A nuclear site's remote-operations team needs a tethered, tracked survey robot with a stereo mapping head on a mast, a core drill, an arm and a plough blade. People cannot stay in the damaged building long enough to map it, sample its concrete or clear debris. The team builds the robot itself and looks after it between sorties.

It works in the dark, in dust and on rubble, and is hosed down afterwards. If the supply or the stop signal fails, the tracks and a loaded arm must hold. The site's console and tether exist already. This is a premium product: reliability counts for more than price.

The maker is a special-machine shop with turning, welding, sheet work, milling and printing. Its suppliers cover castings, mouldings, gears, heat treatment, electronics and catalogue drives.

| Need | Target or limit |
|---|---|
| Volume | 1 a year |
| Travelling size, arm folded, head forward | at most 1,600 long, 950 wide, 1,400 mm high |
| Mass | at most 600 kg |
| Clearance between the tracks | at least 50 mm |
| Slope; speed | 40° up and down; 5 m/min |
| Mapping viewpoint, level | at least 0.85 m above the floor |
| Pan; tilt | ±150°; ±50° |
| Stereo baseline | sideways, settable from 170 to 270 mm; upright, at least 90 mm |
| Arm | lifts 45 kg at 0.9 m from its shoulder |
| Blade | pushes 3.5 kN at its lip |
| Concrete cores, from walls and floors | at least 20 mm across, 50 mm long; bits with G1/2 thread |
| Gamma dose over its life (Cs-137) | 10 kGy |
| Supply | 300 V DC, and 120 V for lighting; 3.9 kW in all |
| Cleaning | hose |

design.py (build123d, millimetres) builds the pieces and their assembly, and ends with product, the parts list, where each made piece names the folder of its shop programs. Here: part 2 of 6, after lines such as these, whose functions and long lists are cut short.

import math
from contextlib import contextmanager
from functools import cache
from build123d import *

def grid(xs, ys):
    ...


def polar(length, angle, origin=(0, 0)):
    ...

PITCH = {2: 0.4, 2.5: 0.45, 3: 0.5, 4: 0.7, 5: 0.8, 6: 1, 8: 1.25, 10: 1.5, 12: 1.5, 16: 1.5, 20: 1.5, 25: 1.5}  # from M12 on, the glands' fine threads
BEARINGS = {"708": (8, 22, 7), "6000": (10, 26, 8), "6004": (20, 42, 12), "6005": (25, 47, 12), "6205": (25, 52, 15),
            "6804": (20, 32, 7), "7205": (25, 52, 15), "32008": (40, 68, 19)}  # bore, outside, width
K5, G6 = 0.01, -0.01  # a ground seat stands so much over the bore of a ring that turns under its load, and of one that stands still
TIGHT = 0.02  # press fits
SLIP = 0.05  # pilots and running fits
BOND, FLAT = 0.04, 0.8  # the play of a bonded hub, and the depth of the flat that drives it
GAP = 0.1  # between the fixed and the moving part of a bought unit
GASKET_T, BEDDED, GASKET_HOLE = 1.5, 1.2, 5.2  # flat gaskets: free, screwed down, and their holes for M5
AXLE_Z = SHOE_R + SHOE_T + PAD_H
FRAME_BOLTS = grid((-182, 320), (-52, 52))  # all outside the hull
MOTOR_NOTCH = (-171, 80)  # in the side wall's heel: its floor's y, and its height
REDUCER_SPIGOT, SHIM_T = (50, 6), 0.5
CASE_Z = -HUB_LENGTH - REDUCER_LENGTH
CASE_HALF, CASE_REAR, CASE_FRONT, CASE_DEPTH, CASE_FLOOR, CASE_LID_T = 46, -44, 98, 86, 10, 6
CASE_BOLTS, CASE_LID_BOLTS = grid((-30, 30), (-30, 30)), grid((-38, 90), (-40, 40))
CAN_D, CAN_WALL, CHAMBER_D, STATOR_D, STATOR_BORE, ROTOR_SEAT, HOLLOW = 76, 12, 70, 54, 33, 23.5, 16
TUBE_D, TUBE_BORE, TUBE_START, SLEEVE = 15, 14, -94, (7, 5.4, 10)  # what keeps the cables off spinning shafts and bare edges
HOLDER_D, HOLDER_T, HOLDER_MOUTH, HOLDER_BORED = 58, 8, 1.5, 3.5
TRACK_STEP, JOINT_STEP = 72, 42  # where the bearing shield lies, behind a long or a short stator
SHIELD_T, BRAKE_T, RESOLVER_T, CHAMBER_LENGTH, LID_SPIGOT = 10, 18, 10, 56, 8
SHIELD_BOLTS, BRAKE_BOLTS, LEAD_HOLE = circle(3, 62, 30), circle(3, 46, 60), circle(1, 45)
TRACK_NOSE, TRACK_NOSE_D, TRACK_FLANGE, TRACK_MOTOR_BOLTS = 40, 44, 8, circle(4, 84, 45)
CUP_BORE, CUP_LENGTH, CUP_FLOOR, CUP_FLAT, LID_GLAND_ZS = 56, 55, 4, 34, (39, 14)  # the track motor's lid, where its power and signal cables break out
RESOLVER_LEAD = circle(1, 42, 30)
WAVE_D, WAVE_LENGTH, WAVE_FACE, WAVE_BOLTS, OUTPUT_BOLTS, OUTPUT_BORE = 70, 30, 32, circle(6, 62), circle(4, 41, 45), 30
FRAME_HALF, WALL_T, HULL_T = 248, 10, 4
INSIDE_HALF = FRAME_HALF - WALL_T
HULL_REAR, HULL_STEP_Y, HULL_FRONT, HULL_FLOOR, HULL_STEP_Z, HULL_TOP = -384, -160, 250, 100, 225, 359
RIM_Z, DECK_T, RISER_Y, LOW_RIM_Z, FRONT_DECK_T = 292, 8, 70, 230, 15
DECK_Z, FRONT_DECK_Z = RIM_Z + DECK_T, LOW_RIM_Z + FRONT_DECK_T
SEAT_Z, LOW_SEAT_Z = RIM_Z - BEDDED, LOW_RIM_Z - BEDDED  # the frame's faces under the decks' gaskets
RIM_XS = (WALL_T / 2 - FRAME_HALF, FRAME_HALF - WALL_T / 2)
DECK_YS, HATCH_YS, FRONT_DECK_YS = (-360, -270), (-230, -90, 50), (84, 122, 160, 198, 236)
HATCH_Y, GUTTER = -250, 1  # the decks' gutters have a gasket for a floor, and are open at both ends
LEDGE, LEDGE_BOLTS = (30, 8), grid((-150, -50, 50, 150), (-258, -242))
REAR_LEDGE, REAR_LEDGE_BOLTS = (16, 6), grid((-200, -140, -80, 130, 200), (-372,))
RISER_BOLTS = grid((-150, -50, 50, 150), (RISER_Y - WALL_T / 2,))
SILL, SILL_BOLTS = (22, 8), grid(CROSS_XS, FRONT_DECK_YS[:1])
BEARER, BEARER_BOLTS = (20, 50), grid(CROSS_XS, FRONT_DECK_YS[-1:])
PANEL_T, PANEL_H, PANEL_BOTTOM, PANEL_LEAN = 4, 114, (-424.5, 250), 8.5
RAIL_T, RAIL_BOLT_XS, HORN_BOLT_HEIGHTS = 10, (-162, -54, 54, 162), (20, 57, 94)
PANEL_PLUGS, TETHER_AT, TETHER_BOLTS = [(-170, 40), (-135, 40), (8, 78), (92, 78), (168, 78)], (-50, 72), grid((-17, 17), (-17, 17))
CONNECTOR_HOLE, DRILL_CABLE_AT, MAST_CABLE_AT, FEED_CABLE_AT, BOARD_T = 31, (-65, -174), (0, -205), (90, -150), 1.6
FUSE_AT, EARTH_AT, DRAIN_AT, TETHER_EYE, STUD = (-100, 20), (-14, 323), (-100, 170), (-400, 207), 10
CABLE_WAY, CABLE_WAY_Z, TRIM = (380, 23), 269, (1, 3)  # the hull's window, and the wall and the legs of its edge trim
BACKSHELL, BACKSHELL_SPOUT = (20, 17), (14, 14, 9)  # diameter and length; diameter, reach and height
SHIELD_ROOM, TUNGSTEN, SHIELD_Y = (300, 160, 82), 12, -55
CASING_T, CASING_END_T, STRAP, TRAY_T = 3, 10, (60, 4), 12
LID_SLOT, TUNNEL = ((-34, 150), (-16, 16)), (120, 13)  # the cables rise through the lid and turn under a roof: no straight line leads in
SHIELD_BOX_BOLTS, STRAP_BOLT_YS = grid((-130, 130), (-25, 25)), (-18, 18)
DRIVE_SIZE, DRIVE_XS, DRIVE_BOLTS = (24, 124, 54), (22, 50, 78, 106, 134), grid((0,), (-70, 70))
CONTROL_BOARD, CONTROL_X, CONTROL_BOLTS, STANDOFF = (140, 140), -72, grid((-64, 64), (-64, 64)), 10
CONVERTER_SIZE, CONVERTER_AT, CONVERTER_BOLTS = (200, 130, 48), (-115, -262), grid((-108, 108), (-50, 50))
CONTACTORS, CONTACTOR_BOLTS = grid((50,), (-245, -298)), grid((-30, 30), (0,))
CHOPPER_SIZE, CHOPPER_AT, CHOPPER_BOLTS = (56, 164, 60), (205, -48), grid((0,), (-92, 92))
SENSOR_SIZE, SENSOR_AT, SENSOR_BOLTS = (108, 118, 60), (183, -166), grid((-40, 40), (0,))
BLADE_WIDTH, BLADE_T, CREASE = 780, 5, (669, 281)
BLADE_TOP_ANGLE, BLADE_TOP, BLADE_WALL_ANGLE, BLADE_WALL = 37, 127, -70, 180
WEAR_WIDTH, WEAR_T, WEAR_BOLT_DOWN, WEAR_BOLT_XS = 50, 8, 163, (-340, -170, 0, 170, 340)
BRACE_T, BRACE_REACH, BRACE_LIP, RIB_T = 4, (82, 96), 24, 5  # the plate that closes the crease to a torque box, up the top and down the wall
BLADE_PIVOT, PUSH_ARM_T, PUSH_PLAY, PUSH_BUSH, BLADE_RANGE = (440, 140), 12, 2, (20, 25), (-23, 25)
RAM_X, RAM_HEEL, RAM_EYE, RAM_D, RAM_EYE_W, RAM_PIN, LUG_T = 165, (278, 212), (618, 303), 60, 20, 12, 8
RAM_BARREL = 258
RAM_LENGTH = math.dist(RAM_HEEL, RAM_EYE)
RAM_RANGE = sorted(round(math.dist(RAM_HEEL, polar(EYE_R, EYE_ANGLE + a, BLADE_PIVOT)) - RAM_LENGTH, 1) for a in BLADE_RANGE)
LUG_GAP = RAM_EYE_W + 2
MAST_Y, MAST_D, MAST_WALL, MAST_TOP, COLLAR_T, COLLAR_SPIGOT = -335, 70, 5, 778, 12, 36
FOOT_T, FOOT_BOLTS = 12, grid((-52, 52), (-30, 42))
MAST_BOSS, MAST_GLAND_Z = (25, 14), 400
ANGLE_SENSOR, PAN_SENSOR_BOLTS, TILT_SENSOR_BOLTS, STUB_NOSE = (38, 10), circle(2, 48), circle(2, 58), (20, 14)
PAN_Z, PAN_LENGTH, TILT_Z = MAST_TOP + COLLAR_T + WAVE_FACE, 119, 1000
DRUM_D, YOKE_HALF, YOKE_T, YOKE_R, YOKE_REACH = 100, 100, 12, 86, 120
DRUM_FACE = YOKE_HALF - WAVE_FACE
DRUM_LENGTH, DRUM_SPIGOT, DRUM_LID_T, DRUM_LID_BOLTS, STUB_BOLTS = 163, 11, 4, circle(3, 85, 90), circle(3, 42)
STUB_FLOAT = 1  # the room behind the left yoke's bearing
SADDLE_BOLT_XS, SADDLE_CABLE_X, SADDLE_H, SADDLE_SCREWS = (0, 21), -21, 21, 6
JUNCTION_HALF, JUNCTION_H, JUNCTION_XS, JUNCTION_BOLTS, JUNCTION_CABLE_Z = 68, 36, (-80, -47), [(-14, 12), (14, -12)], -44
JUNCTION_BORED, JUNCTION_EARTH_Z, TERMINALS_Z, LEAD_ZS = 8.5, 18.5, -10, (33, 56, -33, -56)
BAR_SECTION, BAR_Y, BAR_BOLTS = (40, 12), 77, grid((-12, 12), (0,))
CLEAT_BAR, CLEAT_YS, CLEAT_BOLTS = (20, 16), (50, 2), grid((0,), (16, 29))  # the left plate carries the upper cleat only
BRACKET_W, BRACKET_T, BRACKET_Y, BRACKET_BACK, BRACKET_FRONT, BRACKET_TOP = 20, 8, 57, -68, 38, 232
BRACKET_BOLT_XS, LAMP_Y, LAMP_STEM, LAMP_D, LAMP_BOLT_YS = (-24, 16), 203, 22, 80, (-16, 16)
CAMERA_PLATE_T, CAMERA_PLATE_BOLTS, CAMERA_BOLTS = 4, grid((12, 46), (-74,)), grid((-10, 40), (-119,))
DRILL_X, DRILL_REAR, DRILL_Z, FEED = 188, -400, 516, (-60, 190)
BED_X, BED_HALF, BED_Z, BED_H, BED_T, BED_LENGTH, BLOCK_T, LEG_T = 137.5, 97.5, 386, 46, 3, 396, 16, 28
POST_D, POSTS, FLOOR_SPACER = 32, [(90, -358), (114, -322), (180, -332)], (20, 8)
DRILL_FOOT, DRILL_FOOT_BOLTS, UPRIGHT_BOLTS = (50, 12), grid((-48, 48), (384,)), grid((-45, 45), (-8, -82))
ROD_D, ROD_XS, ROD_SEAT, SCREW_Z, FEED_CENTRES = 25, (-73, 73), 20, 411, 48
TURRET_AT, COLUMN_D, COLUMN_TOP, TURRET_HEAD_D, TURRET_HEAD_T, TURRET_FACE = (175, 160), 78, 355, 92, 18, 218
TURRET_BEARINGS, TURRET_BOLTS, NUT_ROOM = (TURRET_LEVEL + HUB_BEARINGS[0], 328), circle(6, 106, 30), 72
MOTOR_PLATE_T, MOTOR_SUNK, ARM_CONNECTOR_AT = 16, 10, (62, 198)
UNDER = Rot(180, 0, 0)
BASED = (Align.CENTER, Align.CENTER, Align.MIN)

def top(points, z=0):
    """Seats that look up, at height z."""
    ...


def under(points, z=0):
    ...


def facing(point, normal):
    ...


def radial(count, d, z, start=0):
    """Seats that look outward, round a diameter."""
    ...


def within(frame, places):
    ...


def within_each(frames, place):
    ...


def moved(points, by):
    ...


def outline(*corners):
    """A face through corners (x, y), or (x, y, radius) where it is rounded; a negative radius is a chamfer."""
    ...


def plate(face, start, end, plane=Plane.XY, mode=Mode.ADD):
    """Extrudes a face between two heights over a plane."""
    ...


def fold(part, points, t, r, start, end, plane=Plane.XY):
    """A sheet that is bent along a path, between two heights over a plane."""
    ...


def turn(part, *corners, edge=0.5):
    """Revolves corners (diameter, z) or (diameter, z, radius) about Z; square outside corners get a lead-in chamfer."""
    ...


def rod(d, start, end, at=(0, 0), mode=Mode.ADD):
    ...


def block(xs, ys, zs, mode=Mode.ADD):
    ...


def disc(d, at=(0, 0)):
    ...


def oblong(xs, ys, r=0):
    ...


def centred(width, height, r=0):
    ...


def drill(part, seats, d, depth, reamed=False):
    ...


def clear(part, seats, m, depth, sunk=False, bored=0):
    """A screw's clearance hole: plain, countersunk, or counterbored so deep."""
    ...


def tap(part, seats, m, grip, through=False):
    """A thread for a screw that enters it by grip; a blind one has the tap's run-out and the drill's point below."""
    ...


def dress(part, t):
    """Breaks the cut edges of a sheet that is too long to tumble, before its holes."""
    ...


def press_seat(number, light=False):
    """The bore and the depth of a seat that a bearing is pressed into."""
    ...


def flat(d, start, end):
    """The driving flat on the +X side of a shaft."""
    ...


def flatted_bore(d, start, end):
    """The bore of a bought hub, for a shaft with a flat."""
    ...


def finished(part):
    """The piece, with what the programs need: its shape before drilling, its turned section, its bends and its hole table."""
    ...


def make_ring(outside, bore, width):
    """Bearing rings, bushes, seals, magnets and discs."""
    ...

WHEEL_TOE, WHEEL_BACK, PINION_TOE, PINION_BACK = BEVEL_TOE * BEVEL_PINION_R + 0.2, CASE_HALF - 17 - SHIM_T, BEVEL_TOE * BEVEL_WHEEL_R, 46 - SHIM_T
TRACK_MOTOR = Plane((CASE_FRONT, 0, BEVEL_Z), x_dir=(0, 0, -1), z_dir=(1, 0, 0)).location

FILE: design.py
@cache
def make_gear_case():
    mouth, pocket_end = CASE_Z - CASE_DEPTH, CASE_FRONT - TRACK_NOSE - 4
    with BuildPart() as case:
        plate(oblong((CASE_REAR, CASE_FRONT), (-CASE_HALF, CASE_HALF), 3), mouth, CASE_Z)
        plate(oblong((-38, pocket_end), (-38, 38), 10.5), mouth, CASE_Z - CASE_FLOOR, mode=Mode.SUBTRACT)
        drill(case, [TRACK_MOTOR], TRACK_NOSE_D, CASE_FRONT - pocket_end, reamed=True)
        drill(case, top([(0, 0)], CASE_Z), REDUCER_SPIGOT[0], CASE_FLOOR, reamed=True)
        clear(case, under(CASE_BOLTS, CASE_Z - CASE_FLOOR), 6, CASE_FLOOR)
        tap(case, under(CASE_LID_BOLTS, mouth), 4, 6)
        tap(case, within(TRACK_MOTOR, top(TRACK_MOTOR_BOLTS)), 4, 8)
    return finished(case)


@cache
def make_gear_case_lid():
    with BuildPart() as lid:
        plate(oblong((CASE_REAR, CASE_FRONT), (-CASE_HALF, CASE_HALF), 3), -CASE_LID_T, 0)
        clear(lid, under(CASE_LID_BOLTS, -CASE_LID_T), 4, CASE_LID_T, sunk=True)
    return finished(lid)


# ---------------------------------------------------------------- motor cartridge
def can_bore(step, end, nose=0):
    """The inside of every can, from its mouth to its nose: chamber, stator seat, shaft passage, bearing seat."""
    seat, width = press_seat("6804")
    return [(CHAMBER_D, end), (CHAMBER_D, step), (STATOR_D, step), (STATOR_D, CAN_WALL), (27, CAN_WALL, 0), (27, width - nose), (seat, width - nose), (seat, -nose)]


def skirt(outside):
    """The front of a can that hides its strain wave reducer."""
    return [(WAVE_D + SLIP, 0), (WAVE_D + SLIP, 1 - WAVE_FACE), (outside, 1 - WAVE_FACE)]


def lid_seats(end, count=3):
    return radial(count, CAN_D, end - LID_SPIGOT / 2 - 0.5, 90)


def drill_can(can, step, lid=(), wave=True):
    tap(can, top(SHIELD_BOLTS, step), 4, 10)
    if wave:
        tap(can, under(WAVE_BOLTS), 4, 10)
    if lid:
        clear(can, lid, 3, (CAN_D - CHAMBER_D) / 2 + 0.2, sunk=True)


@cache
def make_track_motor_can():
    end = TRACK_STEP + CHAMBER_LENGTH
    with BuildPart() as can:
        turn(can, (TRACK_NOSE_D - SLIP, -TRACK_NOSE), (TRACK_NOSE_D - SLIP, 0), (2 * CASE_HALF, 0), (2 * CASE_HALF, TRACK_FLANGE), (CAN_D, TRACK_FLANGE), (CAN_D, end),
             *can_bore(TRACK_STEP, end, TRACK_NOSE))
        drill_can(can, TRACK_STEP, lid_seats(end), wave=False)
        clear(can, under(TRACK_MOTOR_BOLTS), 4, TRACK_FLANGE)
    return finished(can)


@cache
def make_stator(step):
    """Laminations with their winding heads."""
    with BuildPart() as stator:
        turn(stator, (STATOR_BORE, CAN_WALL), (STATOR_D - 0.06, CAN_WALL), (STATOR_D - 0.06, step - 10), (STATOR_D - 4, step - 10), (STATOR_D - 4, step - 5, 2),
             (STATOR_BORE + 3, step - 5, 2), (STATOR_BORE + 3, step - 10), (STATOR_BORE, step - 10), edge=0)
    return stator.part


def make_rotor(step):
    return make_ring(STATOR_BORE - 1, ROTOR_SEAT + 0.06, step - CAN_WALL - 10)


def shaft_rear(step, nose):
    seat, _, width = BEARINGS["6804"]
    shoulder = step + SHIELD_T - width
    return [(seat + K5, width - nose), (ROTOR_SEAT, width - nose), (ROTOR_SEAT, shoulder), (seat + K5, shoulder), (seat + K5, step + SHIELD_T + BRAKE_T + RESOLVER_T)]


@cache
def make_track_motor_shaft():
    rear, shoulder, tip = shaft_rear(TRACK_STEP, TRACK_NOSE), PINION_BACK + SHIM_T - CASE_FRONT, 24 - CASE_FRONT
    with BuildPart() as shaft:
        turn(shaft, (0, tip), (10, tip), (10, shoulder), (20 + K5, shoulder), *rear, (0, rear[-1][1]))
        flat(10, tip, shoulder)
        flat(20, TRACK_STEP + SHIELD_T, rear[-1][1])
        tap(shaft, under([(0, 0)], tip), 4, 8)
    return finished(shaft)


@cache
def make_hollow_shaft():
    rear = shaft_rear(JOINT_STEP, 0)
    with BuildPart() as shaft:
        turn(shaft, (HOLLOW, -13), (20 + K5, -13), *rear, (HOLLOW, rear[-1][1]))
        flat(20, -13, 0)
        flat(20, JOINT_STEP + SHIELD_T, rear[-1][1])
    return finished(shaft)


RESOLVER_BACK = JOINT_STEP + SHIELD_T + BRAKE_T + RESOLVER_T


@cache
def make_cable_tube():
    """It turns with the pan can: it hangs through the motor's hollow shaft and the collar, and drives the angle sensor."""
    with BuildPart() as tube:
        plate(disc(TUBE_D) - disc(TUBE_BORE), TUBE_START, RESOLVER_BACK + HOLDER_T - HOLDER_MOUTH)
    return finished(tube)


@cache
def make_tube_holder():
    """It lies on the resolver, and covers the spinning shaft's end; the mast cable fans out over its rounded mouth."""
    stop = HOLDER_T - HOLDER_MOUTH
    with BuildPart() as holder:
        turn(holder, (30, 0), (HOLDER_D, 0), (HOLDER_D, HOLDER_T), (TUBE_BORE, HOLDER_T, 1), (TUBE_BORE, stop, 0), (TUBE_D + BOND, stop), (TUBE_D + BOND, 1), (30, 1, 0))
        clear(holder, top(BRAKE_BOLTS, HOLDER_T), 3, HOLDER_T, bored=HOLDER_BORED)
        drill(holder, top(LEAD_HOLE, HOLDER_T), SLEEVE[0], HOLDER_T)
    return finished(holder)


@cache
def make_bearing_shield():
    seat, width = press_seat("6804")
    with BuildPart() as shield:
        turn(shield, (27, 0), (CHAMBER_D - SLIP, 0), (CHAMBER_D - SLIP, SHIELD_T), (seat, SHIELD_T), (seat, SHIELD_T - width), (27, SHIELD_T - width))
        clear(shield, top(SHIELD_BOLTS, SHIELD_T), 4, SHIELD_T)
        tap(shield, top(BRAKE_BOLTS, SHIELD_T), 3, SHIELD_T, through=True)
        drill(shield, top(LEAD_HOLE, SHIELD_T), SLEEVE[0], SHIELD_T)
    return finished(shield)


@cache
def make_brake_magnet():
    with BuildPart() as magnet:
        turn(magnet, (28, 0), (STATOR_D, 0), (STATOR_D, BRAKE_T), (28, BRAKE_T), (28, 15 + GAP), (37, 15 + GAP), (37, 12 - GAP), (28, 12 - GAP), edge=0)
        clear(magnet, top(BRAKE_BOLTS, BRAKE_T), 3, BRAKE_T)
        drill(magnet, top(LEAD_HOLE, BRAKE_T), 6, BRAKE_T)
    return magnet.part


@cache
def make_brake_disc():
    with BuildPart() as hub:
        turn(hub, (0, 0), (ROTOR_SEAT, 0), (ROTOR_SEAT, 12), (36, 12), (36, 15), (ROTOR_SEAT, 15), (ROTOR_SEAT, BRAKE_T), (0, BRAKE_T), edge=0)
        flatted_bore(20, 0, BRAKE_T)
    return hub.part


@cache
def make_resolver_stator():
    with BuildPart() as stator:
        turn(stator, (27.5, 0), (STATOR_D, 0), (STATOR_D, RESOLVER_T), (27.5, RESOLVER_T), edge=0)
        clear(stator, top(BRAKE_BOLTS, RESOLVER_T), 3, RESOLVER_T)
        drill(stator, top(LEAD_HOLE, RESOLVER_T), 6, RESOLVER_T)
    return stator.part


@cache
def make_resolver_rotor():
    with BuildPart() as rotor:
        rod(27, 0, RESOLVER_T)
        flatted_bore(20, 0, RESOLVER_T)
    return rotor.part


@cache
def make_resolver_cover():
    """It lies on a track motor's resolver, and keeps the leads off the spinning rotor and the shaft's end."""
    with BuildPart() as cover:
        turn(cover, (30, 0), (HOLDER_D, 0), (HOLDER_D, HOLDER_T), (0, HOLDER_T), (0, 2), (30, 2))
        clear(cover, top(BRAKE_BOLTS, HOLDER_T), 3, HOLDER_T, bored=HOLDER_BORED)
        drill(cover, top(LEAD_HOLE + RESOLVER_LEAD, HOLDER_T), SLEEVE[0], HOLDER_T)
    return finished(cover)


LID_GLANDS = [facing((-CUP_FLAT, 0, z), (-1, 0, 0)) for z in LID_GLAND_ZS]


@cache
def make_track_motor_lid():
    """A cup: both cables come in from the side, and their leads have its whole width to turn in."""
    spigot, floor = CHAMBER_D - SLIP, CUP_LENGTH - CUP_FLOOR
    with BuildPart() as lid:
        turn(lid, (CUP_BORE, -LID_SPIGOT), (spigot, -LID_SPIGOT), (spigot, 0), (CAN_D, 0), (CAN_D, CUP_LENGTH), (0, CUP_LENGTH), (0, floor), (CUP_BORE, floor))
        block((-CAN_D, -CUP_FLAT), (-CAN_D, CAN_D), (2, CUP_LENGTH), Mode.SUBTRACT)
        tap(lid, within_each(lid_seats(0), Pos(0, 0, (CHAMBER_D - CAN_D) / 2)), 3, (CHAMBER_D - CUP_BORE) / 2 + 0.5, through=True)
        tap(lid, LID_GLANDS, 16, 8, through=True)
    return finished(lid)


@cache
def make_wave_reducer_case():
    with BuildPart() as case:
        turn(case, (52 + GAP, -WAVE_LENGTH), (WAVE_D, -WAVE_LENGTH), (WAVE_D, 0), (40 + GAP, 0), (40 + GAP, -14), (52 + GAP, -14), edge=0)
        clear(case, under(WAVE_BOLTS, -WAVE_LENGTH), 4, WAVE_LENGTH, bored=5)
    return case.part


@cache
def make_wave_reducer_output():
    with BuildPart() as output:
        rod(52, -WAVE_FACE, -14 - GAP)
        rod(OUTPUT_BORE, -WAVE_FACE, 5 - WAVE_FACE, mode=Mode.SUBTRACT)
        rod(HOLLOW, -WAVE_FACE, 0, mode=Mode.SUBTRACT)
        tap(output, under(OUTPUT_BOLTS, -WAVE_FACE), 5, 8)
    return finished(output)


@cache
def make_wave_generator():
    with BuildPart() as generator:
        turn(generator, (0, -14), (40, -14), (40, -1), (ROTOR_SEAT, -1), (ROTOR_SEAT, 0), (0, 0), edge=0)
        flatted_bore(20, -14, 0)
    return generator.part


# ---------------------------------------------------------------- frame
SIDE = Plane.YZ  # profiles are drawn in the robot's y and z, and run across it
PANEL = Pos(0, *PANEL_BOTTOM) * Rot(90 - PANEL_LEAN, 0, 0)  # on the panel's inner face, Y up its slope
FUSE = PANEL * facing((FUSE_AT[0], 0, -FUSE_AT[1]), (0, -1, 0))  # under the connector box's floor
EARTH = Plane((EARTH_AT[0], HULL_REAR, EARTH_AT[1]), x_dir=(0, 0, -1), z_dir=(0, -1, 0)).location  # in the connector box, beside the tether
IN_WINDOW = Plane((0, HULL_REAR + HULL_T, CABLE_WAY_Z), x_dir=(1, 0, 0), z_dir=(0, -1, 0))
SHIELD_FLOOR = HULL_FLOOR + HULL_T
STEP_FLOOR = HULL_STEP_Z + HULL_T
BED = Plane((BED_X, DRILL_REAR, SCREW_Z), x_dir=(-1, 0, 0), z_dir=(0, 1, 0)).location
# The drill is drawn stowed. Before a sortie it is unscrewed and moved by hoist, with arm and head turned aside and its cables plugged in: to WALL_BED, where the bit runs 96 past
# the left track, or upright to FLOOR_BED, on the four spacers and bolts that stand in the front deck, where it runs 72 into the floor. Set screws close the spare holes.
WALL_BED = Plane((223, -41.5, SCREW_Z), x_dir=(0, -1, 0), z_dir=(-1, 0, 0)).location
FLOOR_BED = Plane((-70, 222, FRONT_DECK_Z + FLOOR_SPACER[1] + BED_LENGTH + LEG_T), x_dir=(-1, 0, 0), z_dir=(0, 0, -1)).location


def in_plan(frame, spots):
    return [tuple(round(v, 3) for v in (frame * Pos(spot)).position)[:2] for spot in spots]


LEG_FEET = in_plan(BED, [(x, 0, z) for x, z in DRILL_FOOT_BOLTS])
WALL_FEET = in_plan(WALL_BED * BED.inverse(), POSTS + LEG_FEET)
FLOOR_FEET = in_plan(FLOOR_BED, UPRIGHT_BOLTS)
STUDS = [*top(moved(CONVERTER_BOLTS, CONVERTER_AT) + [stud for at in CONTACTORS for stud in moved(CONTACTOR_BOLTS, at)], STEP_FLOOR),
         *top(moved(CHOPPER_BOLTS, CHOPPER_AT), SHIELD_FLOOR), EARTH]
DECK_BOLTS = grid(RIM_XS, DECK_YS) + REAR_LEDGE_BOLTS
HATCH_BOLTS = grid(RIM_XS, HATCH_YS) + LEDGE_BOLTS[1::2] + RISER_BOLTS
FRONT_DECK_BOLTS = grid(RIM_XS, FRONT_DECK_YS) + SILL_BOLTS
PANEL_BOLTS = grid(RIM_XS, HORN_BOLT_HEIGHTS) + grid(RAIL_BOLT_XS, (RAIL_T / 2, PANEL_H - RAIL_T / 2))


def across(points, x, way=1):
    """Seats at points of the robot's y and z that look to its right (1) or left (-1)."""
    return [facing((x, y, z), (way, 0, 0)) for y, z in points]


def behind_panel(height, depth):
    """The robot's y and z of a point so far up the panel's slope, and so far behind its inner face."""
    return polar(depth, -PANEL_LEAN, polar(height, 90 - PANEL_LEAN, PANEL_BOTTOM))


def rail_width(height):
    """From the panel's gasket to the hull."""
    return math.floor(10 * (HULL_REAR - behind_panel(height, BEDDED)[0]) / math.cos(math.radians(PANEL_LEAN))) / 10


@cache
def make_side_wall():
    """Its rear horn closes the connector box; its front rail carries the blade. The track motor's lid comes in through the notch in its heel."""
    back, (pivot_y, pivot_z) = HULL_REAR + HULL_T, BLADE_PIVOT
    skirt_z, step_z, heel_y = HULL_FLOOR - 26, HULL_STEP_Z - 13, FRAME_BOLTS[0][0] - 16
    horn = [(back, HULL_TOP), behind_panel(PANEL_H, BEDDED), behind_panel(0, BEDDED), (HULL_REAR, behind_panel(0, BEDDED + rail_width(0))[1])]
    with BuildPart() as wall:
        plate(outline(*horn, (HULL_REAR, step_z, 8), (heel_y, step_z, 30), (heel_y, skirt_z, 12), (pivot_y - 30, skirt_z, 30), (pivot_y + 48, pivot_z, 40), (pivot_y - 30, LOW_SEAT_Z, 20),
                      (RISER_Y, LOW_SEAT_Z), (RISER_Y, SEAT_Z), (back, SEAT_Z)), -WALL_T / 2, WALL_T / 2, SIDE)
        plate(oblong((heel_y - 10, MOTOR_NOTCH[0]), (AXLE_Z - MOTOR_NOTCH[1] / 2, AXLE_Z + MOTOR_NOTCH[1] / 2), 5), -WALL_T / 2, WALL_T / 2, SIDE, Mode.SUBTRACT)
        clear(wall, across(moved(FRAME_BOLTS, (0, AXLE_Z)), WALL_T / 2), 10, WALL_T)
        tap(wall, across([BLADE_PIVOT], WALL_T / 2), 10, WALL_T, through=True)
        tap(wall, top(grid((0,), DECK_YS + HATCH_YS), SEAT_Z), 5, 8)
        tap(wall, top(grid((0,), FRONT_DECK_YS), LOW_SEAT_Z), 5, 10)
        tap(wall, within(PANEL, top(grid((0,), HORN_BOLT_HEIGHTS), -BEDDED)), 5, 8)
    return finished(wall)


def cable_way(margin):
    width, height = (size + 2 * margin for size in CABLE_WAY)
    return centred(width, height, 8 + margin)


@cache
def make_hull():
    """It steps up at the rear, over the track motors. The screw in its floor drains it."""
    path = [(HULL_REAR, HULL_TOP), (HULL_REAR, HULL_STEP_Z), (HULL_STEP_Y, HULL_STEP_Z), (HULL_STEP_Y, HULL_FLOOR), (HULL_FRONT, HULL_FLOOR), (HULL_FRONT, LOW_SEAT_Z)]
    with BuildPart() as hull:
        fold(hull, path, HULL_T, 5, -INSIDE_HALF, INSIDE_HALF, SIDE)
        plate(cable_way(0), 0, HULL_T, IN_WINDOW, Mode.SUBTRACT)
        clear(hull, under(moved(SHIELD_BOX_BOLTS, (0, SHIELD_Y)), HULL_FLOOR), 8, HULL_T)
        drill(hull, STUDS, 5, HULL_T)
        tap(hull, under([DRAIN_AT], HULL_FLOOR), 8, HULL_T, through=True)
        tap(hull, [RAM_GLAND], 16, HULL_T, through=True)
    return finished(hull)


@cache
def make_edge_trim():
    """A rubber channel, run round the edge of the hull's window."""
    wall, legs = TRIM
    with BuildPart() as trim:
        plate(cable_way(legs) - cable_way(-wall), -wall, HULL_T + wall)
        plate(cable_way(legs + 1) - cable_way(0), 0, HULL_T, mode=Mode.SUBTRACT)
    return trim.part


RAM_GLAND = facing((RAM_X - 70, HULL_FRONT, 160), (0, 1, 0))


@cache
def make_riser():
    with BuildPart() as riser:
        block((-INSIDE_HALF, INSIDE_HALF), (RISER_Y - WALL_T, RISER_Y), (LOW_SEAT_Z - SILL[1], SEAT_Z))
        tap(riser, top(RISER_BOLTS, SEAT_Z), 5, 8)
    return finished(riser)


def cross_bar(start, section, face, bolts, half=INSIDE_HALF):
    """A flat bar between the side walls, under a deck's gasket."""
    with BuildPart() as bar:
        block((-half, half), (start, start + section[0]), (face - section[1], face))
        tap(bar, top(bolts, face), 5, section[1], through=True)
    return finished(bar)


@cache
def make_sill():
    return cross_bar(RISER_Y, SILL, LOW_SEAT_Z, SILL_BOLTS)


@cache
def make_rear_ledge():
    return cross_bar(HULL_REAR + HULL_T, REAR_LEDGE, SEAT_Z, REAR_LEDGE_BOLTS)


def panel_rail(start, fuse=False):
    """The connector box's floor or roof, in the panel's frame."""
    with BuildPart() as rail:
        block((-INSIDE_HALF, INSIDE_HALF), (start, start + RAIL_T), (-BEDDED - rail_width(start + RAIL_T), -BEDDED))
        tap(rail, top(grid(RAIL_BOLT_XS, (start + RAIL_T / 2,)), -BEDDED), 5, 8)
        if fuse:
            tap(rail, [PANEL.inverse() * FUSE], 16, RAIL_T, through=True)
    return finished(rail)


@cache
def make_floor_rail():
    return panel_rail(0, fuse=True)


@cache
def make_roof_rail():
    return panel_rail(PANEL_H - RAIL_T)


@cache
def make_bearer():
    """It takes the ram's thrust off the hull's sheet, and carries the front deck's edge."""
    with BuildPart() as bearer:
        block((-INSIDE_HALF, INSIDE_HALF), (HULL_FRONT - HULL_T - BEARER[0], HULL_FRONT - HULL_T), (LOW_SEAT_Z - BEARER[1], LOW_SEAT_Z))
        tap(bearer, top(BEARER_BOLTS, LOW_SEAT_Z), 5, 10)
    return finished(bearer)


@cache
def make_tether_eye():
    """The tether's strength member is shackled here, so that the connector bears no pull."""
    with BuildPart() as eye:
        plate(lug(TETHER_EYE, 16, (HULL_REAR + 12, HULL_STEP_Z), (HULL_REAR + 84, HULL_STEP_Z)), -LUG_T / 2, LUG_T / 2, SIDE)
        drill(eye, across([TETHER_EYE], LUG_T / 2), 14, LUG_T)
    return finished(eye)

@cache
def make_deck():
    with BuildPart() as deck:
        plate(oblong((-FRAME_HALF, FRAME_HALF), (HULL_REAR + HULL_T + GUTTER, HATCH_Y - GUTTER), 3), 0, DECK_T)
        clear(deck, top(DECK_BOLTS + LEDGE_BOLTS[::2], DECK_T), 5, DECK_T)
        tap(deck, top(moved(FOOT_BOLTS, (0, MAST_Y)) + POSTS, DECK_T), 8, DECK_T, through=True)
    return finished(deck)


@cache
def make_ledge():
    """It is screwed under the deck's edge, through the gasket, and carries the hatch."""
    return cross_bar(HATCH_Y - LEDGE[0] / 2, LEDGE, SEAT_Z, LEDGE_BOLTS, INSIDE_HALF - 0.3)


def gasket(ends, openings, bolts):
    """One closed frame under a cover's face z = 0, drawn free."""
    with BuildPart() as sheet:
        plate(oblong((-FRAME_HALF, FRAME_HALF), ends, 3) - [oblong((-INSIDE_HALF, INSIDE_HALF), ys, 3) for ys in openings], -GASKET_T, 0)
        drill(sheet, top(bolts), GASKET_HOLE, GASKET_T)
    return finished(sheet)


@cache
def make_deck_gasket():
    """It runs unbroken under deck and hatch, and across the ledge."""
    back, half = HULL_REAR + HULL_T, LEDGE[0] / 2
    return gasket((back + GUTTER, RISER_Y), [(back + REAR_LEDGE[0], HATCH_Y - half), (HATCH_Y + half, RISER_Y - WALL_T)], DECK_BOLTS + HATCH_BOLTS + LEDGE_BOLTS[::2])


@cache
def make_front_gasket():
    return gasket((RISER_Y + GUTTER, HULL_FRONT), [(RISER_Y + SILL[0], HULL_FRONT - HULL_T - BEARER[0])], FRONT_DECK_BOLTS + BEARER_BOLTS)


@cache
def make_panel_gasket():
    return gasket((0, PANEL_H), [(RAIL_T, PANEL_H - RAIL_T)], PANEL_BOLTS)


@cache
def make_hatch():
    """It opens over the shield box, with the mast standing."""
    with BuildPart() as hatch:
        plate(oblong((-FRAME_HALF, FRAME_HALF), (HATCH_Y, RISER_Y), 3) - [disc(CONNECTOR_HOLE, at) for at in (DRILL_CABLE_AT, MAST_CABLE_AT)], 0, DECK_T)
        clear(hatch, top(HATCH_BOLTS + moved(SENSOR_BOLTS, SENSOR_AT), DECK_T), 5, DECK_T)
        tap(hatch, top(LEG_FEET + WALL_FEET, DECK_T), 8, DECK_T, through=True)
        tap(hatch, top(moved(TETHER_BOLTS, DRILL_CABLE_AT) + moved(TETHER_BOLTS, MAST_CABLE_AT), DECK_T), 4, DECK_T, through=True)
        tap(hatch, top([FEED_CABLE_AT], DECK_T), 16, DECK_T, through=True)
    return finished(hatch)


@cache
def make_front_deck():
    with BuildPart() as deck:
        plate(oblong((-FRAME_HALF, FRAME_HALF), (RISER_Y + GUTTER, HULL_FRONT), 3), 0, FRONT_DECK_T)
        rod(COLUMN_D + 0.4, 0, FRONT_DECK_T, TURRET_AT, Mode.SUBTRACT)
        rod(CONNECTOR_HOLE, 0, FRONT_DECK_T, ARM_CONNECTOR_AT, Mode.SUBTRACT)
        tap(deck, top(moved(TETHER_BOLTS, ARM_CONNECTOR_AT), FRONT_DECK_T), 4, 8)
        clear(deck, top(FRONT_DECK_BOLTS, FRONT_DECK_T), 5, FRONT_DECK_T)
        clear(deck, top(BEARER_BOLTS, FRONT_DECK_T), 5, FRONT_DECK_T, sunk=True)  # under the upright drill
        tap(deck, top(FLOOR_FEET, FRONT_DECK_T), 8, FRONT_DECK_T, through=True)
        clear(deck, top(moved(TURRET_BOLTS, TURRET_AT), FRONT_DECK_T), 6, FRONT_DECK_T, sunk=True)
    return finished(deck)


@cache
def make_connector_panel():
    with BuildPart() as panel:
        plate(oblong((-FRAME_HALF, FRAME_HALF), (0, PANEL_H), 3) - disc(CONNECTOR_HOLE, TETHER_AT), 0, PANEL_T)
        clear(panel, top(PANEL_BOLTS, PANEL_T), 5, PANEL_T)
        tap(panel, top(moved(TETHER_BOLTS, TETHER_AT), PANEL_T), 4, PANEL_T, through=True)
        tap(panel, top(PANEL_PLUGS, PANEL_T), 16, PANEL_T, through=True)
    return finished(panel)


@cache
def make_backshell():
    """It screws onto a socket from behind, locks it, and lets its cable out toward -Y."""
    (d, length), (spout, reach, height) = BACKSHELL, BACKSHELL_SPOUT
    with BuildPart() as shell:
        turn(shell, (16, 0), (d, 0), (d, -length, 3), (0, -length), (0, -6), (16, -6), edge=0)
        plate(disc(spout, (0, -height)), d / 2 - 1.5, reach, Plane.XZ)
    return shell.part


@cache
def make_connector():
    """A flanged socket with its cable's plug, for tether, mast, drill and arm."""
    with BuildPart() as socket:
        turn(socket, (0, -14), (30, -14), (30, 0), (34, 0), (34, 12), (41, 12), (41, 40, 10), (18, 40), (18, 34), (0, 34), edge=0)
        plate(centred(44, 44, 4), 0, 4)
        clear(socket, top(TETHER_BOLTS, 4), 4, 4)
    return socket.part


@cache
def make_fuse_holder():
    with BuildPart() as holder:
        turn(holder, (0, -16), (13, -16), (13, -8), (16, -8), (16, 0), (20, 0), (20, 3), (17, 3), (17, 11, 2), (0, 11), edge=0)
    return holder.part


@cache
def make_weld_stud():
    with BuildPart() as stud:
        turn(stud, (0, -HULL_T), (5, -HULL_T), (5, STUD, -0.5), (0, STUD), edge=0)
    return stud.part


@cache
def make_earth_lug():
    with BuildPart() as terminal:
        plate(disc(11) + oblong((-2.5, 2.5), (-15, 0)) - disc(5.3), 0, 1)
    return terminal.part


# The shield box's frame: Z up from the hull's floor, under its middle.
LINER = (SHIELD_ROOM[0] + 2 * TUNGSTEN, SHIELD_ROOM[1] + 2 * TUNGSTEN)
CASING = (LINER[0] + 2 * CASING_END_T, LINER[1] + 2 * CASING_T)
TRAY_Z = CASING_T + TUNGSTEN
LINER_TOP = TRAY_Z + SHIELD_ROOM[2] + TUNGSTEN
ROOF_XS, ROOF_TOP = (LID_SLOT[0][0] - TUNGSTEN, LID_SLOT[0][1] + TUNGSTEN), LINER_TOP + TUNNEL[1] + TUNGSTEN
END_X = (CASING[0] - CASING_END_T) / 2
STRAP_BOLTS = grid((-END_X, END_X), STRAP_BOLT_YS)
LINER_PLAY = 0.2  # on each plate's length and width, for the epoxy
LINERS = {  # the sizes of the tungsten plates
    "Tungsten floor": (*LINER, TUNGSTEN), "Tungsten side": (LINER[0], TUNGSTEN, SHIELD_ROOM[2]), "Tungsten end": (TUNGSTEN, *SHIELD_ROOM[1:]), "Tungsten lid": (*LINER, TUNGSTEN),
    "Tungsten strip": (TUNGSTEN, *TUNNEL), "Tungsten roof": (ROOF_XS[1] - ROOF_XS[0], TUNNEL[0], TUNGSTEN)}


@cache
def make_liner(piece):
    length, width, height = LINERS[piece]
    with BuildPart() as slab:
        plate(centred(*(size - LINER_PLAY * (size > TUNGSTEN) for size in (length, width))), 0, height)
        if piece == "Tungsten floor":
            clear(slab, under(SHIELD_BOX_BOLTS), 8, height)
        if piece == "Tungsten lid":
            plate(oblong(*LID_SLOT, 3), 0, height, mode=Mode.SUBTRACT)
    return slab.part


@cache
def make_shield_base():
    with BuildPart() as base:
        plate(centred(*CASING), 0, CASING_T)
        clear(base, under(SHIELD_BOX_BOLTS), 8, CASING_T)
    return finished(base)


@cache
def make_drive_tray():
    """It carries drives and board, and spreads their heat. The screws that draw it down hold the box to the hull."""
    with BuildPart() as tray:
        plate(centred(SHIELD_ROOM[0] - 1, SHIELD_ROOM[1] - 1, 3), 0, TRAY_T)
        tap(tray, under(SHIELD_BOX_BOLTS), 8, TRAY_T, through=True)
        tap(tray, top([seat for x in DRIVE_XS for seat in moved(DRIVE_BOLTS, (x, 0))], TRAY_T), 4, 7)
        tap(tray, top(moved(CONTROL_BOLTS, (CONTROL_X, 0)), TRAY_T), 3, 6)
    return finished(tray)


@cache
def make_shield_side():
    with BuildPart() as side:
        block((-CASING[0] / 2, CASING[0] / 2), (-CASING_T / 2, CASING_T / 2), (CASING_T, LINER_TOP))
    return finished(side)


@cache
def make_shield_end():
    """Its tongue carries the lid."""
    half, tongue = LINER[1] / 2, STRAP[0] / 2
    with BuildPart() as end:
        plate(outline((-half, CASING_T), (half, CASING_T), (half, LINER_TOP), (tongue, LINER_TOP, 5), (tongue, ROOF_TOP), (-tongue, ROOF_TOP), (-tongue, LINER_TOP, 5), (-half, LINER_TOP)),
              -CASING_END_T / 2, CASING_END_T / 2, SIDE)
        tap(end, top(grid((0,), STRAP_BOLT_YS), ROOF_TOP), 5, 12)
    return finished(end)


@cache
def make_shield_lid():
    """A strap: it carries the tungsten roof, and holds the tungsten lid down by it."""
    with BuildPart() as lid:
        plate(centred(CASING[0] + 2, STRAP[0], 3), 0, STRAP[1])
        clear(lid, top(STRAP_BOLTS, STRAP[1]), 5, STRAP[1])
    return finished(lid)


def footed_box(size, foot, bolts, m, plugs=0.5):
    """An electric unit on a foot plate, with a row of plugs on top that takes so much of its width."""
    with BuildPart() as unit:
        plate(centred(*size[:2], 2), 0, size[2] - 8)
        plate(centred(size[0] * plugs, size[1] * 0.8), 0, size[2])
        plate(centred(*foot, 2), 0, 3)
        clear(unit, top(bolts, 3), m, 3)
    return unit.part


@cache
def make_servo_drive():
    return footed_box(DRIVE_SIZE, (DRIVE_SIZE[0], 152), DRIVE_BOLTS, 4, plugs=0.9)


@cache
def make_brake_chopper():
    """Its foot is bedded on the hull's floor in heat paste."""
    return footed_box(CHOPPER_SIZE, (CHOPPER_SIZE[0], 200), CHOPPER_BOLTS, 5)


@cache
def make_converter():
    """Its foot is bedded on the hull in heat paste; its two fans draw the hull's air through it, and keep that air moving along the walls."""
    length, ducts = CONVERTER_SIZE[0], grid((-21, 21), (21,))
    with BuildPart() as converter:
        add(footed_box(CONVERTER_SIZE, (230, CONVERTER_SIZE[1]), CONVERTER_BOLTS, 5))
        for at in ducts:
            plate(disc(32, at), -length / 2, length / 2, SIDE, Mode.SUBTRACT)
            plate(disc(14, at) + [Pos(*at) * Rot(0, 0, angle) * centred(34, 3) for angle in (45, 135)], length / 2 - 10, length / 2, SIDE)
    return converter.part


@cache
def make_contactor():
    return footed_box((44, 44, 50), (74, 30), CONTACTOR_BOLTS, 5)


def bare_board(size, bolts):
    with BuildPart() as board:
        plate(centred(*size), 0, BOARD_T)
        drill(board, top(bolts, BOARD_T), 3.2, BOARD_T)
    return finished(board)


@cache
def make_control_board():
    return bare_board(CONTROL_BOARD, CONTROL_BOLTS)


@cache
def make_sensor_package():
    """Two vented caps on top; the gamma and neutron probe points forward."""
    width, length, height = SENSOR_SIZE
    with BuildPart() as package:
        plate(centred(width, length, 8), 0, height)
        plate(centred(width - 20, length - 20, 6), height, height + 6)
        for x in (-25, 25):
            rod(26, height, height + 20, (x, -30))
        plate(disc(32, (-36, 28)), length / 2, length / 2 + 78, Plane((0, 0, 0), x_dir=(-1, 0, 0), z_dir=(0, 1, 0)))
        tap(package, under(SENSOR_BOLTS), 5, 8)
    return finished(package)


# ---------------------------------------------------------------- blade
BLADE_BACK = Pos(0, *CREASE) * Rot(BLADE_WALL_ANGLE, 0, 0)  # Y runs down the blade's back, Z out of its face
WEAR_BOLTS = grid(WEAR_BOLT_XS, (WEAR_BOLT_DOWN,))


def down_the_blade(distance):
    return polar(distance, BLADE_WALL_ANGLE, CREASE)


@cache
def make_blade():
    with BuildPart() as blade:
        fold(blade, [polar(BLADE_TOP, BLADE_TOP_ANGLE, CREASE), CREASE, down_the_blade(BLADE_WALL)], BLADE_T, 8, -BLADE_WIDTH / 2, BLADE_WIDTH / 2, SIDE)
        dress(blade, BLADE_T)
        clear(blade, within(BLADE_BACK, top(WEAR_BOLTS, BLADE_T)), 8, BLADE_T)
    return finished(blade)


HALF_CREASE = (BLADE_TOP_ANGLE - BLADE_WALL_ANGLE) / 2
THROAT = polar(BLADE_T / math.sin(math.radians(HALF_CREASE)), BLADE_TOP_ANGLE - HALF_CREASE, CREASE)  # where the blade's two front faces meet


def brace_corners(beyond=0):
    return [polar(reach + beyond, angle, THROAT) for reach, angle in zip(BRACE_REACH, (BLADE_TOP_ANGLE, BLADE_WALL_ANGLE))]


@cache
def make_blade_brace():
    """Its lips are welded to the blade's face. The closed box carries the ram's 890 Nm from one push arm to the other at 25 N/mm2."""
    upper, lower = brace_corners(BRACE_LIP)
    with BuildPart() as brace:
        fold(brace, [upper, *brace_corners(), lower], BRACE_T, 5, -BLADE_WIDTH / 2, BLADE_WIDTH / 2, SIDE)
        dress(brace, BRACE_T)
    return finished(brace)


@cache
def make_blade_rib():
    """One stands in the box before each push arm and each lug, and two close its ends."""
    with BuildPart() as rib:
        plate(outline((*THROAT, 8), *((*corner, 1) for corner in brace_corners())), -RIB_T / 2, RIB_T / 2, SIDE)
    return finished(rib)


@cache
def make_wear_edge():
    with BuildPart() as edge:
        plate(oblong((-BLADE_WIDTH / 2, BLADE_WIDTH / 2), (BLADE_WALL + 10 - WEAR_WIDTH, BLADE_WALL + 10), 2), 0, WEAR_T)
        clear(edge, top(WEAR_BOLTS, WEAR_T), 8, WEAR_T, sunk=True)
    return finished(edge)


def lug(eye, r, root_a, root_b):
    """A plate that runs from two root corners to a round eye."""
    with BuildSketch() as shape:
        with Locations(eye):
            Circle(r)
        tangents = []
        for root, way in ((root_a, 1), (root_b, -1)):
            toward = math.degrees(math.atan2(root[1] - eye[1], root[0] - eye[0]))
            tangents.append(polar(r, toward + way * math.degrees(math.acos(r / math.dist(root, eye))), eye))
        Polygon(root_b, root_a, tangents[0], eye, tangents[1], align=None)
    return shape.sketch


@cache
def make_push_arm():
    with BuildPart() as arm:
        plate(lug(BLADE_PIVOT, 28, down_the_blade(25), down_the_blade(135)), -PUSH_ARM_T / 2, PUSH_ARM_T / 2, SIDE)
        dress(arm, PUSH_ARM_T)
        drill(arm, across([BLADE_PIVOT], PUSH_ARM_T / 2), PUSH_BUSH[1], PUSH_ARM_T, reamed=True)
    return finished(arm)


@cache
def make_blade_lug():
    with BuildPart() as ear:
        plate(lug(RAM_EYE, 15, down_the_blade(12), down_the_blade(85)), -LUG_T / 2, LUG_T / 2, SIDE)
        drill(ear, across([RAM_EYE], LUG_T / 2), RAM_PIN + 0.2, LUG_T)
    return finished(ear)


@cache
def make_hull_lug():
    with BuildPart() as ear:
        plate(lug(RAM_HEEL, 15, (HULL_FRONT, LOW_RIM_Z - BEARER[1] - 10), (HULL_FRONT, LOW_RIM_Z - 8)), -LUG_T / 2, LUG_T / 2, SIDE)
        drill(ear, across([RAM_HEEL], LUG_T / 2), RAM_PIN + 0.2, LUG_T)
    return finished(ear)


PIVOT_SHANK = PUSH_ARM_T + 2 * PUSH_PLAY
PIVOT_LENGTH = PIVOT_SHANK + 4.5


@cache
def make_pivot_sleeve():
    """Its bore is close on the screw, which carries the blade in shear."""
    with BuildPart() as sleeve:
        turn(sleeve, (10.2, 0), (PUSH_BUSH[0] - SLIP, 0), (PUSH_BUSH[0] - SLIP, PIVOT_SHANK), (32, PIVOT_SHANK), (32, PIVOT_LENGTH), (10.2, PIVOT_LENGTH))
    return finished(sleeve)


CLEVIS = LUG_GAP + 2 * LUG_T + 1


@cache
def make_clevis_pin():
    """Its groove takes a DIN 6799 clip of size 9."""
    shank = RAM_PIN - SLIP
    with BuildPart() as pin:
        turn(pin, (0, 3), (18, 3), (18, 0), (shank, 0), (shank, -CLEVIS, 0), (9, -CLEVIS), (9, -CLEVIS - 1.15), (shank, -CLEVIS - 1.15, 0), (shank, -CLEVIS - 4), (0, -CLEVIS - 4))
    return finished(pin)


def ram_eye(z):
    plate(disc(26, (0, z)) - disc(RAM_PIN + 0.04, (0, z)), -RAM_EYE_W / 2, RAM_EYE_W / 2, SIDE)


RAM_NUT = (110, 130)


@cache
def make_ram_body():
    with BuildPart() as body:
        turn(body, (0, 30), (RAM_D, 30, 4), (RAM_D, 190), (40, 196), (40, RAM_BARREL, 2), (0, RAM_BARREL), edge=0)
        block((-RAM_EYE_W / 2, RAM_EYE_W / 2), (-10, 10), (8, 30))
        ram_eye(0)
        plate(centred(30 + GAP, 30 + GAP), RAM_NUT[0] + RAM_RANGE[0], RAM_NUT[1] + RAM_RANGE[1], mode=Mode.SUBTRACT)
        rod(24 + GAP, RAM_NUT[1], RAM_BARREL, mode=Mode.SUBTRACT)
    return body.part


@cache
def make_ram_rod():
    with BuildPart() as ram:
        plate(centred(30, 30), *RAM_NUT)
        rod(24, RAM_NUT[1], RAM_LENGTH - 30)
        block((-RAM_EYE_W / 2, RAM_EYE_W / 2), (-7, 7), (RAM_LENGTH - 30, RAM_LENGTH - 9))
        ram_eye(RAM_LENGTH)
    return ram.part


# ---------------------------------------------------------------- mast and pan/tilt unit
PAN = Pos(0, MAST_Y, PAN_Z)
TILT = Plane((0, MAST_Y, TILT_Z), x_dir=(0, 1, 0), z_dir=(1, 0, 0)).location  # X forward, Y up
IN_DRUM = Pos(0, 0, DRUM_FACE) * UNDER  # the tilt cartridge, seen from TILT
COLLAR_SEATS = radial(4, MAST_D, MAST_TOP - COLLAR_SPIGOT / 2)
MAST_INLET = facing((0, MAST_D / 2, MAST_GLAND_Z), (0, 1, 0))
MAST_GLAND = Pos(0, MAST_Y) * MAST_INLET * Pos(0, 0, MAST_BOSS[1] / 2)
SADDLE_DROP = TILT_Z - PAN_Z - PAN_LENGTH


@cache
def make_mast_foot():
    with BuildPart() as foot:
        plate(oblong((-66, 66), (-44, 56), 10) - disc(MAST_D - 2 * MAST_WALL), 0, FOOT_T)
        clear(foot, top(FOOT_BOLTS, FOOT_T), 8, FOOT_T)
    return finished(foot)


@cache
def make_mast():
    with BuildPart() as mast:
        plate(disc(MAST_D) - disc(MAST_D - 2 * MAST_WALL), DECK_Z + FOOT_T, MAST_TOP)
        clear(mast, COLLAR_SEATS, 5, MAST_WALL + 0.5, sunk=True)
        drill(mast, [MAST_INLET], MAST_BOSS[0], MAST_WALL + 4)
    return finished(mast)


@cache
def make_mast_boss():
    """The flat seat of the mast cable's gland."""
    (d, length), core = MAST_BOSS, 20 - PITCH[20]
    with BuildPart() as boss:
        turn(boss, (core, -length), (d - SLIP, -length), (d - SLIP, 0), (core, 0))
        tap(boss, top([(0, 0)]), 20, length, through=True)
    return finished(boss)


@cache
def make_collar():
    """It plugs into the mast, and holds the pan reducer's output and the pan's angle sensor still."""
    spigot, face, low = MAST_D - 2 * MAST_WALL - 0.3, MAST_TOP + COLLAR_T, MAST_TOP - COLLAR_SPIGOT
    with BuildPart() as collar:
        turn(collar, (HOLLOW, low), (spigot, low), (spigot, MAST_TOP), (CAN_D + 2, MAST_TOP), (CAN_D + 2, face), (OUTPUT_BORE - SLIP, face), (OUTPUT_BORE - SLIP, face + 4), (HOLLOW, face + 4))
        clear(collar, under(OUTPUT_BOLTS, low), 5, face - low, bored=face - low - 8)
        tap(collar, within_each(COLLAR_SEATS, Pos(0, 0, (spigot - MAST_D) / 2)), 5, 11)
        tap(collar, under(PAN_SENSOR_BOLTS, low), 3, 6)
    return finished(collar)


@cache
def make_angle_sensor(bore, bolts):
    """A potentiometer round a hollow shaft, on a flange with two ears."""
    d, length = ANGLE_SENSOR
    with BuildPart() as sensor:
        rod(d, 0, length)
        plate(centred(math.dist(*bolts) + 8, 12, 6), 0, 2)
        rod(bore + 5 + GAP, 0, length, mode=Mode.SUBTRACT)
        clear(sensor, top(bolts, 2), 3, 2)
    return sensor.part


def make_sensor_rotor(bore):
    return make_ring(bore + 5, bore + BOND, ANGLE_SENSOR[1] - 1)


@cache
def make_pan_can():
    with BuildPart() as can:
        turn(can, *skirt(CAN_D), (CAN_D, PAN_LENGTH), *can_bore(JOINT_STEP, PAN_LENGTH))
        drill_can(can, JOINT_STEP, lid_seats(PAN_LENGTH, SADDLE_SCREWS))
    return finished(can)


@cache
def make_saddle():
    """The lid of the pan can, hollowed to carry the tilt drum."""
    with BuildPart() as saddle:
        turn(saddle, (0, -LID_SPIGOT), (CHAMBER_D - SLIP, -LID_SPIGOT), (CHAMBER_D - SLIP, 0), (CAN_D, 0), (CAN_D, SADDLE_H), (0, SADDLE_H))
        plate(disc(DRUM_D, (0, SADDLE_DROP)), -CAN_D, CAN_D, SIDE, Mode.SUBTRACT)
        clear(saddle, under(grid(SADDLE_BOLT_XS, (0,)), -LID_SPIGOT), 8, LID_SPIGOT + 10)
        drill(saddle, under([(SADDLE_CABLE_X, 0)], -LID_SPIGOT), 14, LID_SPIGOT + 10)
        tap(saddle, within_each(lid_seats(0, SADDLE_SCREWS), Pos(0, 0, (CHAMBER_D - CAN_D) / 2)), 3, 5)
    return finished(saddle)


def junction_seats(x):
    return [facing((x, y, z), (-1, 0, 0)) for z, y in JUNCTION_BOLTS]


@cache
def make_tilt_drum():
    """The can of the tilt cartridge, with a flat at the rear for the lamp junction."""
    wall = (DRUM_D - CHAMBER_D) / 2 + 1
    with BuildPart() as drum:
        turn(drum, *skirt(DRUM_D), (DRUM_D, DRUM_LENGTH), *can_bore(JOINT_STEP, DRUM_LENGTH))
        block((-DRUM_D, JUNCTION_XS[1]), (-DRUM_D, DRUM_D), (DRUM_FACE - JUNCTION_HALF - 1, DRUM_FACE + JUNCTION_HALF + 1), Mode.SUBTRACT)
        drill_can(drum, JOINT_STEP)
        tap(drum, top(DRUM_LID_BOLTS, DRUM_LENGTH), 4, 8)
        tap(drum, [facing((0, DRUM_D / 2, DRUM_FACE - x), (0, 1, 0)) for x in SADDLE_BOLT_XS], 8, wall, through=True)
        drill(drum, [facing((0, DRUM_D / 2, DRUM_FACE - SADDLE_CABLE_X), (0, 1, 0))], 14, wall)
        tap(drum, within(IN_DRUM.inverse(), junction_seats(JUNCTION_XS[1])), 4, 7)
        drill(drum, [facing((JUNCTION_XS[1], 0, DRUM_FACE - JUNCTION_CABLE_Z), (-1, 0, 0))], 12, wall - 3)
    return finished(drum)


@cache
def make_drum_lid():
    """The bearing comes on its stub, slides into an H7 seat as far as the yoke bar lets it, and is bonded there."""
    _, outside, width = BEARINGS["6005"]
    seat, floor = outside + TIGHT, DRUM_LID_T - width - STUB_FLOAT
    with BuildPart() as lid:
        turn(lid, (40, -DRUM_SPIGOT), (CHAMBER_D - SLIP, -DRUM_SPIGOT), (CHAMBER_D - SLIP, 0), (DRUM_D, 0), (DRUM_D, DRUM_LID_T), (seat, DRUM_LID_T), (seat, floor), (40, floor))
        clear(lid, top(DRUM_LID_BOLTS, DRUM_LID_T), 4, DRUM_LID_T, sunk=True)
        tap(lid, under(TILT_SENSOR_BOLTS, -DRUM_SPIGOT), 3, 6)
    return finished(lid)


@cache
def make_tilt_stub():
    """The hollow pivot of the left yoke plate; the cables of head and driving camera leave through it, by a gland with a two-hole insert. Its nose turns the angle sensor."""
    bore, _, width = BEARINGS["6005"]
    shoulder, (nose, reach) = -YOKE_T - 1, STUB_NOSE
    end = shoulder - width - reach
    with BuildPart() as stub:
        turn(stub, (14.5, end), (nose, end), (nose, shoulder - width), (bore + K5, shoulder - width), (bore + K5, shoulder), (30 - SLIP, shoulder), (30 - SLIP, 0), (54, 0), (54, 4), (14.5, 4))
        tap(stub, [Pos(0, 0, 4)], 16, 8)
        clear(stub, top(STUB_BOLTS, 4), 4, 4)
    return finished(stub)


JUNCTION_ROUND, JUNCTION_EARTH = 8, SIDE.offset(JUNCTION_XS[0] + 10).location * Pos(0, JUNCTION_EARTH_Z)
LEAD_OUTLETS = [facing((JUNCTION_XS[0], 0, z), (-1, 0, 0)) for z in LEAD_ZS]  # rearward, clear of the yoke bar and the driving camera at full tilt


@cache
def make_lamp_junction():
    (rear, front), half = JUNCTION_XS, JUNCTION_H / 2
    with BuildPart() as junction:
        plate(outline((rear, half, JUNCTION_ROUND), (rear, -half, JUNCTION_ROUND), (front, -half), (front, half)), -JUNCTION_HALF, JUNCTION_HALF)
        plate(centred(17, 2 * JUNCTION_HALF - 6, 8), rear + 10, front, SIDE, Mode.SUBTRACT)
        tap(junction, LEAD_OUTLETS, 16, 10, through=True)
        tap(junction, [JUNCTION_EARTH], 5, 5)
        clear(junction, junction_seats(rear), 4, front - rear, bored=JUNCTION_BORED)
    return finished(junction)


@cache
def make_terminal_block():
    with BuildPart() as terminals:
        Box(14, 26, 10, align=BASED)
    return terminals.part


def cleat_screws(ys):
    return grid((YOKE_REACH - CLEAT_BAR[1] / 2,), ys)


def yoke_blank(yoke, cleat_ys):
    """Z = 0 is its inner face, Z = YOKE_T its outer one."""
    plate(outline((YOKE_REACH, -YOKE_R), (YOKE_REACH, YOKE_R), (-YOKE_R, YOKE_R, YOKE_R), (-YOKE_R, -YOKE_R, YOKE_R)), 0, YOKE_T)
    clear(yoke, top(cleat_screws(cleat_ys), YOKE_T), 6, YOKE_T, sunk=True)
    tap(yoke, top(grid(BRACKET_BOLT_XS, (-BRACKET_Y, BRACKET_Y)), YOKE_T), 6, YOKE_T, through=True)


@cache
def make_right_yoke():
    with BuildPart() as yoke:
        yoke_blank(yoke, CLEAT_YS)
        clear(yoke, top(OUTPUT_BOLTS + moved(BAR_BOLTS, (0, BAR_Y)), YOKE_T), 5, YOKE_T, sunk=True)
    return finished(yoke)


def flipped(points):
    """The same points on a piece that is turned over about X."""
    return [(x, -y) for x, y in points]


@cache
def make_left_yoke():
    """It is fitted turned over about X."""
    with BuildPart() as yoke:
        yoke_blank(yoke, [-CLEAT_YS[0]])
        drill(yoke, top([(0, 0)], YOKE_T), 30, YOKE_T, reamed=True)
        clear(yoke, top(moved(BAR_BOLTS, (0, -BAR_Y)), YOKE_T), 5, YOKE_T, sunk=True)
        tap(yoke, top(STUB_BOLTS, YOKE_T), 4, YOKE_T, through=True)
        tap(yoke, under(flipped(CAMERA_PLATE_BOLTS)), 5, YOKE_T, through=True)
    return finished(yoke)


@cache
def make_yoke_bar():
    with BuildPart() as bar:
        plate(centred(*BAR_SECTION), -YOKE_HALF, YOKE_HALF)
        tap(bar, top(BAR_BOLTS, YOKE_HALF) + under(BAR_BOLTS, -YOKE_HALF), 5, 8)
    return finished(bar)


BRACKET_BOLTS = grid(BRACKET_BOLT_XS, (BRACKET_Y,))
LAMP_BOLTS = moved(grid((0,), LAMP_BOLT_YS), (BRACKET_BACK, LAMP_Y))


@cache
def make_lamp_bracket():
    half = BRACKET_W / 2
    with BuildPart() as bracket:
        plate(outline((BRACKET_FRONT, BRACKET_Y - half, 2), (BRACKET_FRONT, BRACKET_Y + half, 2), (BRACKET_BACK + half, BRACKET_Y + half, 22), (BRACKET_BACK + half, BRACKET_TOP, 2),
                      (BRACKET_BACK - half, BRACKET_TOP, 2), (BRACKET_BACK - half, BRACKET_Y - half, 22 + BRACKET_W)), -BRACKET_T / 2, BRACKET_T / 2)
        clear(bracket, top(BRACKET_BOLTS, BRACKET_T / 2), 6, BRACKET_T)
        clear(bracket, top(LAMP_BOLTS, BRACKET_T / 2), 5, BRACKET_T)
    return finished(bracket)


LAMP_RIM = 82


@cache
def make_lamp():
    """It shines along Z; its lug lies on the bracket, at -X."""
    with BuildPart() as lamp:
        turn(lamp, (0, -34), (12, -34), (12, -24), (LAMP_STEM - 0.4, -24), (LAMP_STEM - 0.4, 32, 30), (LAMP_D - 6, 58, 22), (LAMP_D - 4, 70), (LAMP_D, 70), (LAMP_D, LAMP_RIM, 2),
             (70, LAMP_RIM), (70, LAMP_RIM - 6), (64, LAMP_RIM - 6), (54, 58, 15), (0, 44), edge=0)
        plate(centred(46, 16, 4), -LAMP_STEM / 2, 6 - LAMP_STEM / 2, SIDE)
        tap(lamp, across(grid(LAMP_BOLT_YS, (0,)), -LAMP_STEM / 2, -1), 5, 6, through=True)
    return finished(lamp)


@cache
def make_camera_plate():
    with BuildPart() as bracket:
        plate(outline((-25, -140, 6), (58, -140, 6), (58, -63, 6), (0, -63, 6), (-25, -100, 6)), 0, CAMERA_PLATE_T)
        clear(bracket, top(CAMERA_PLATE_BOLTS + CAMERA_BOLTS, CAMERA_PLATE_T), 5, CAMERA_PLATE_T)
    return finished(bracket)


@cache
def make_driving_camera():
    level = CAMERA_BOLTS[0][1]
    with BuildPart() as camera:
        plate(Pos(level, 27) * centred(62, 54, 5), -30, 110, SIDE)
        plate(disc(48, (level, 27)) - disc(42, (level, 27)), 110, 135, SIDE)
        plate(disc(42, (level, 27)), 110, 124, SIDE)
        tap(camera, under(CAMERA_BOLTS), 5, 8)
    return finished(camera)


# ---------------------------------------------------------------- mapping head
HEAD = Plane((0, MAST_Y + YOKE_REACH, TILT_Z), x_dir=(-1, 0, 0), z_dir=(0, 1, 0)).location
CLEAT_X = YOKE_HALF - CLEAT_BAR[0] / 2
CLEATS = top([*grid((-CLEAT_X,), CLEAT_YS), (CLEAT_X, CLEAT_YS[0])])
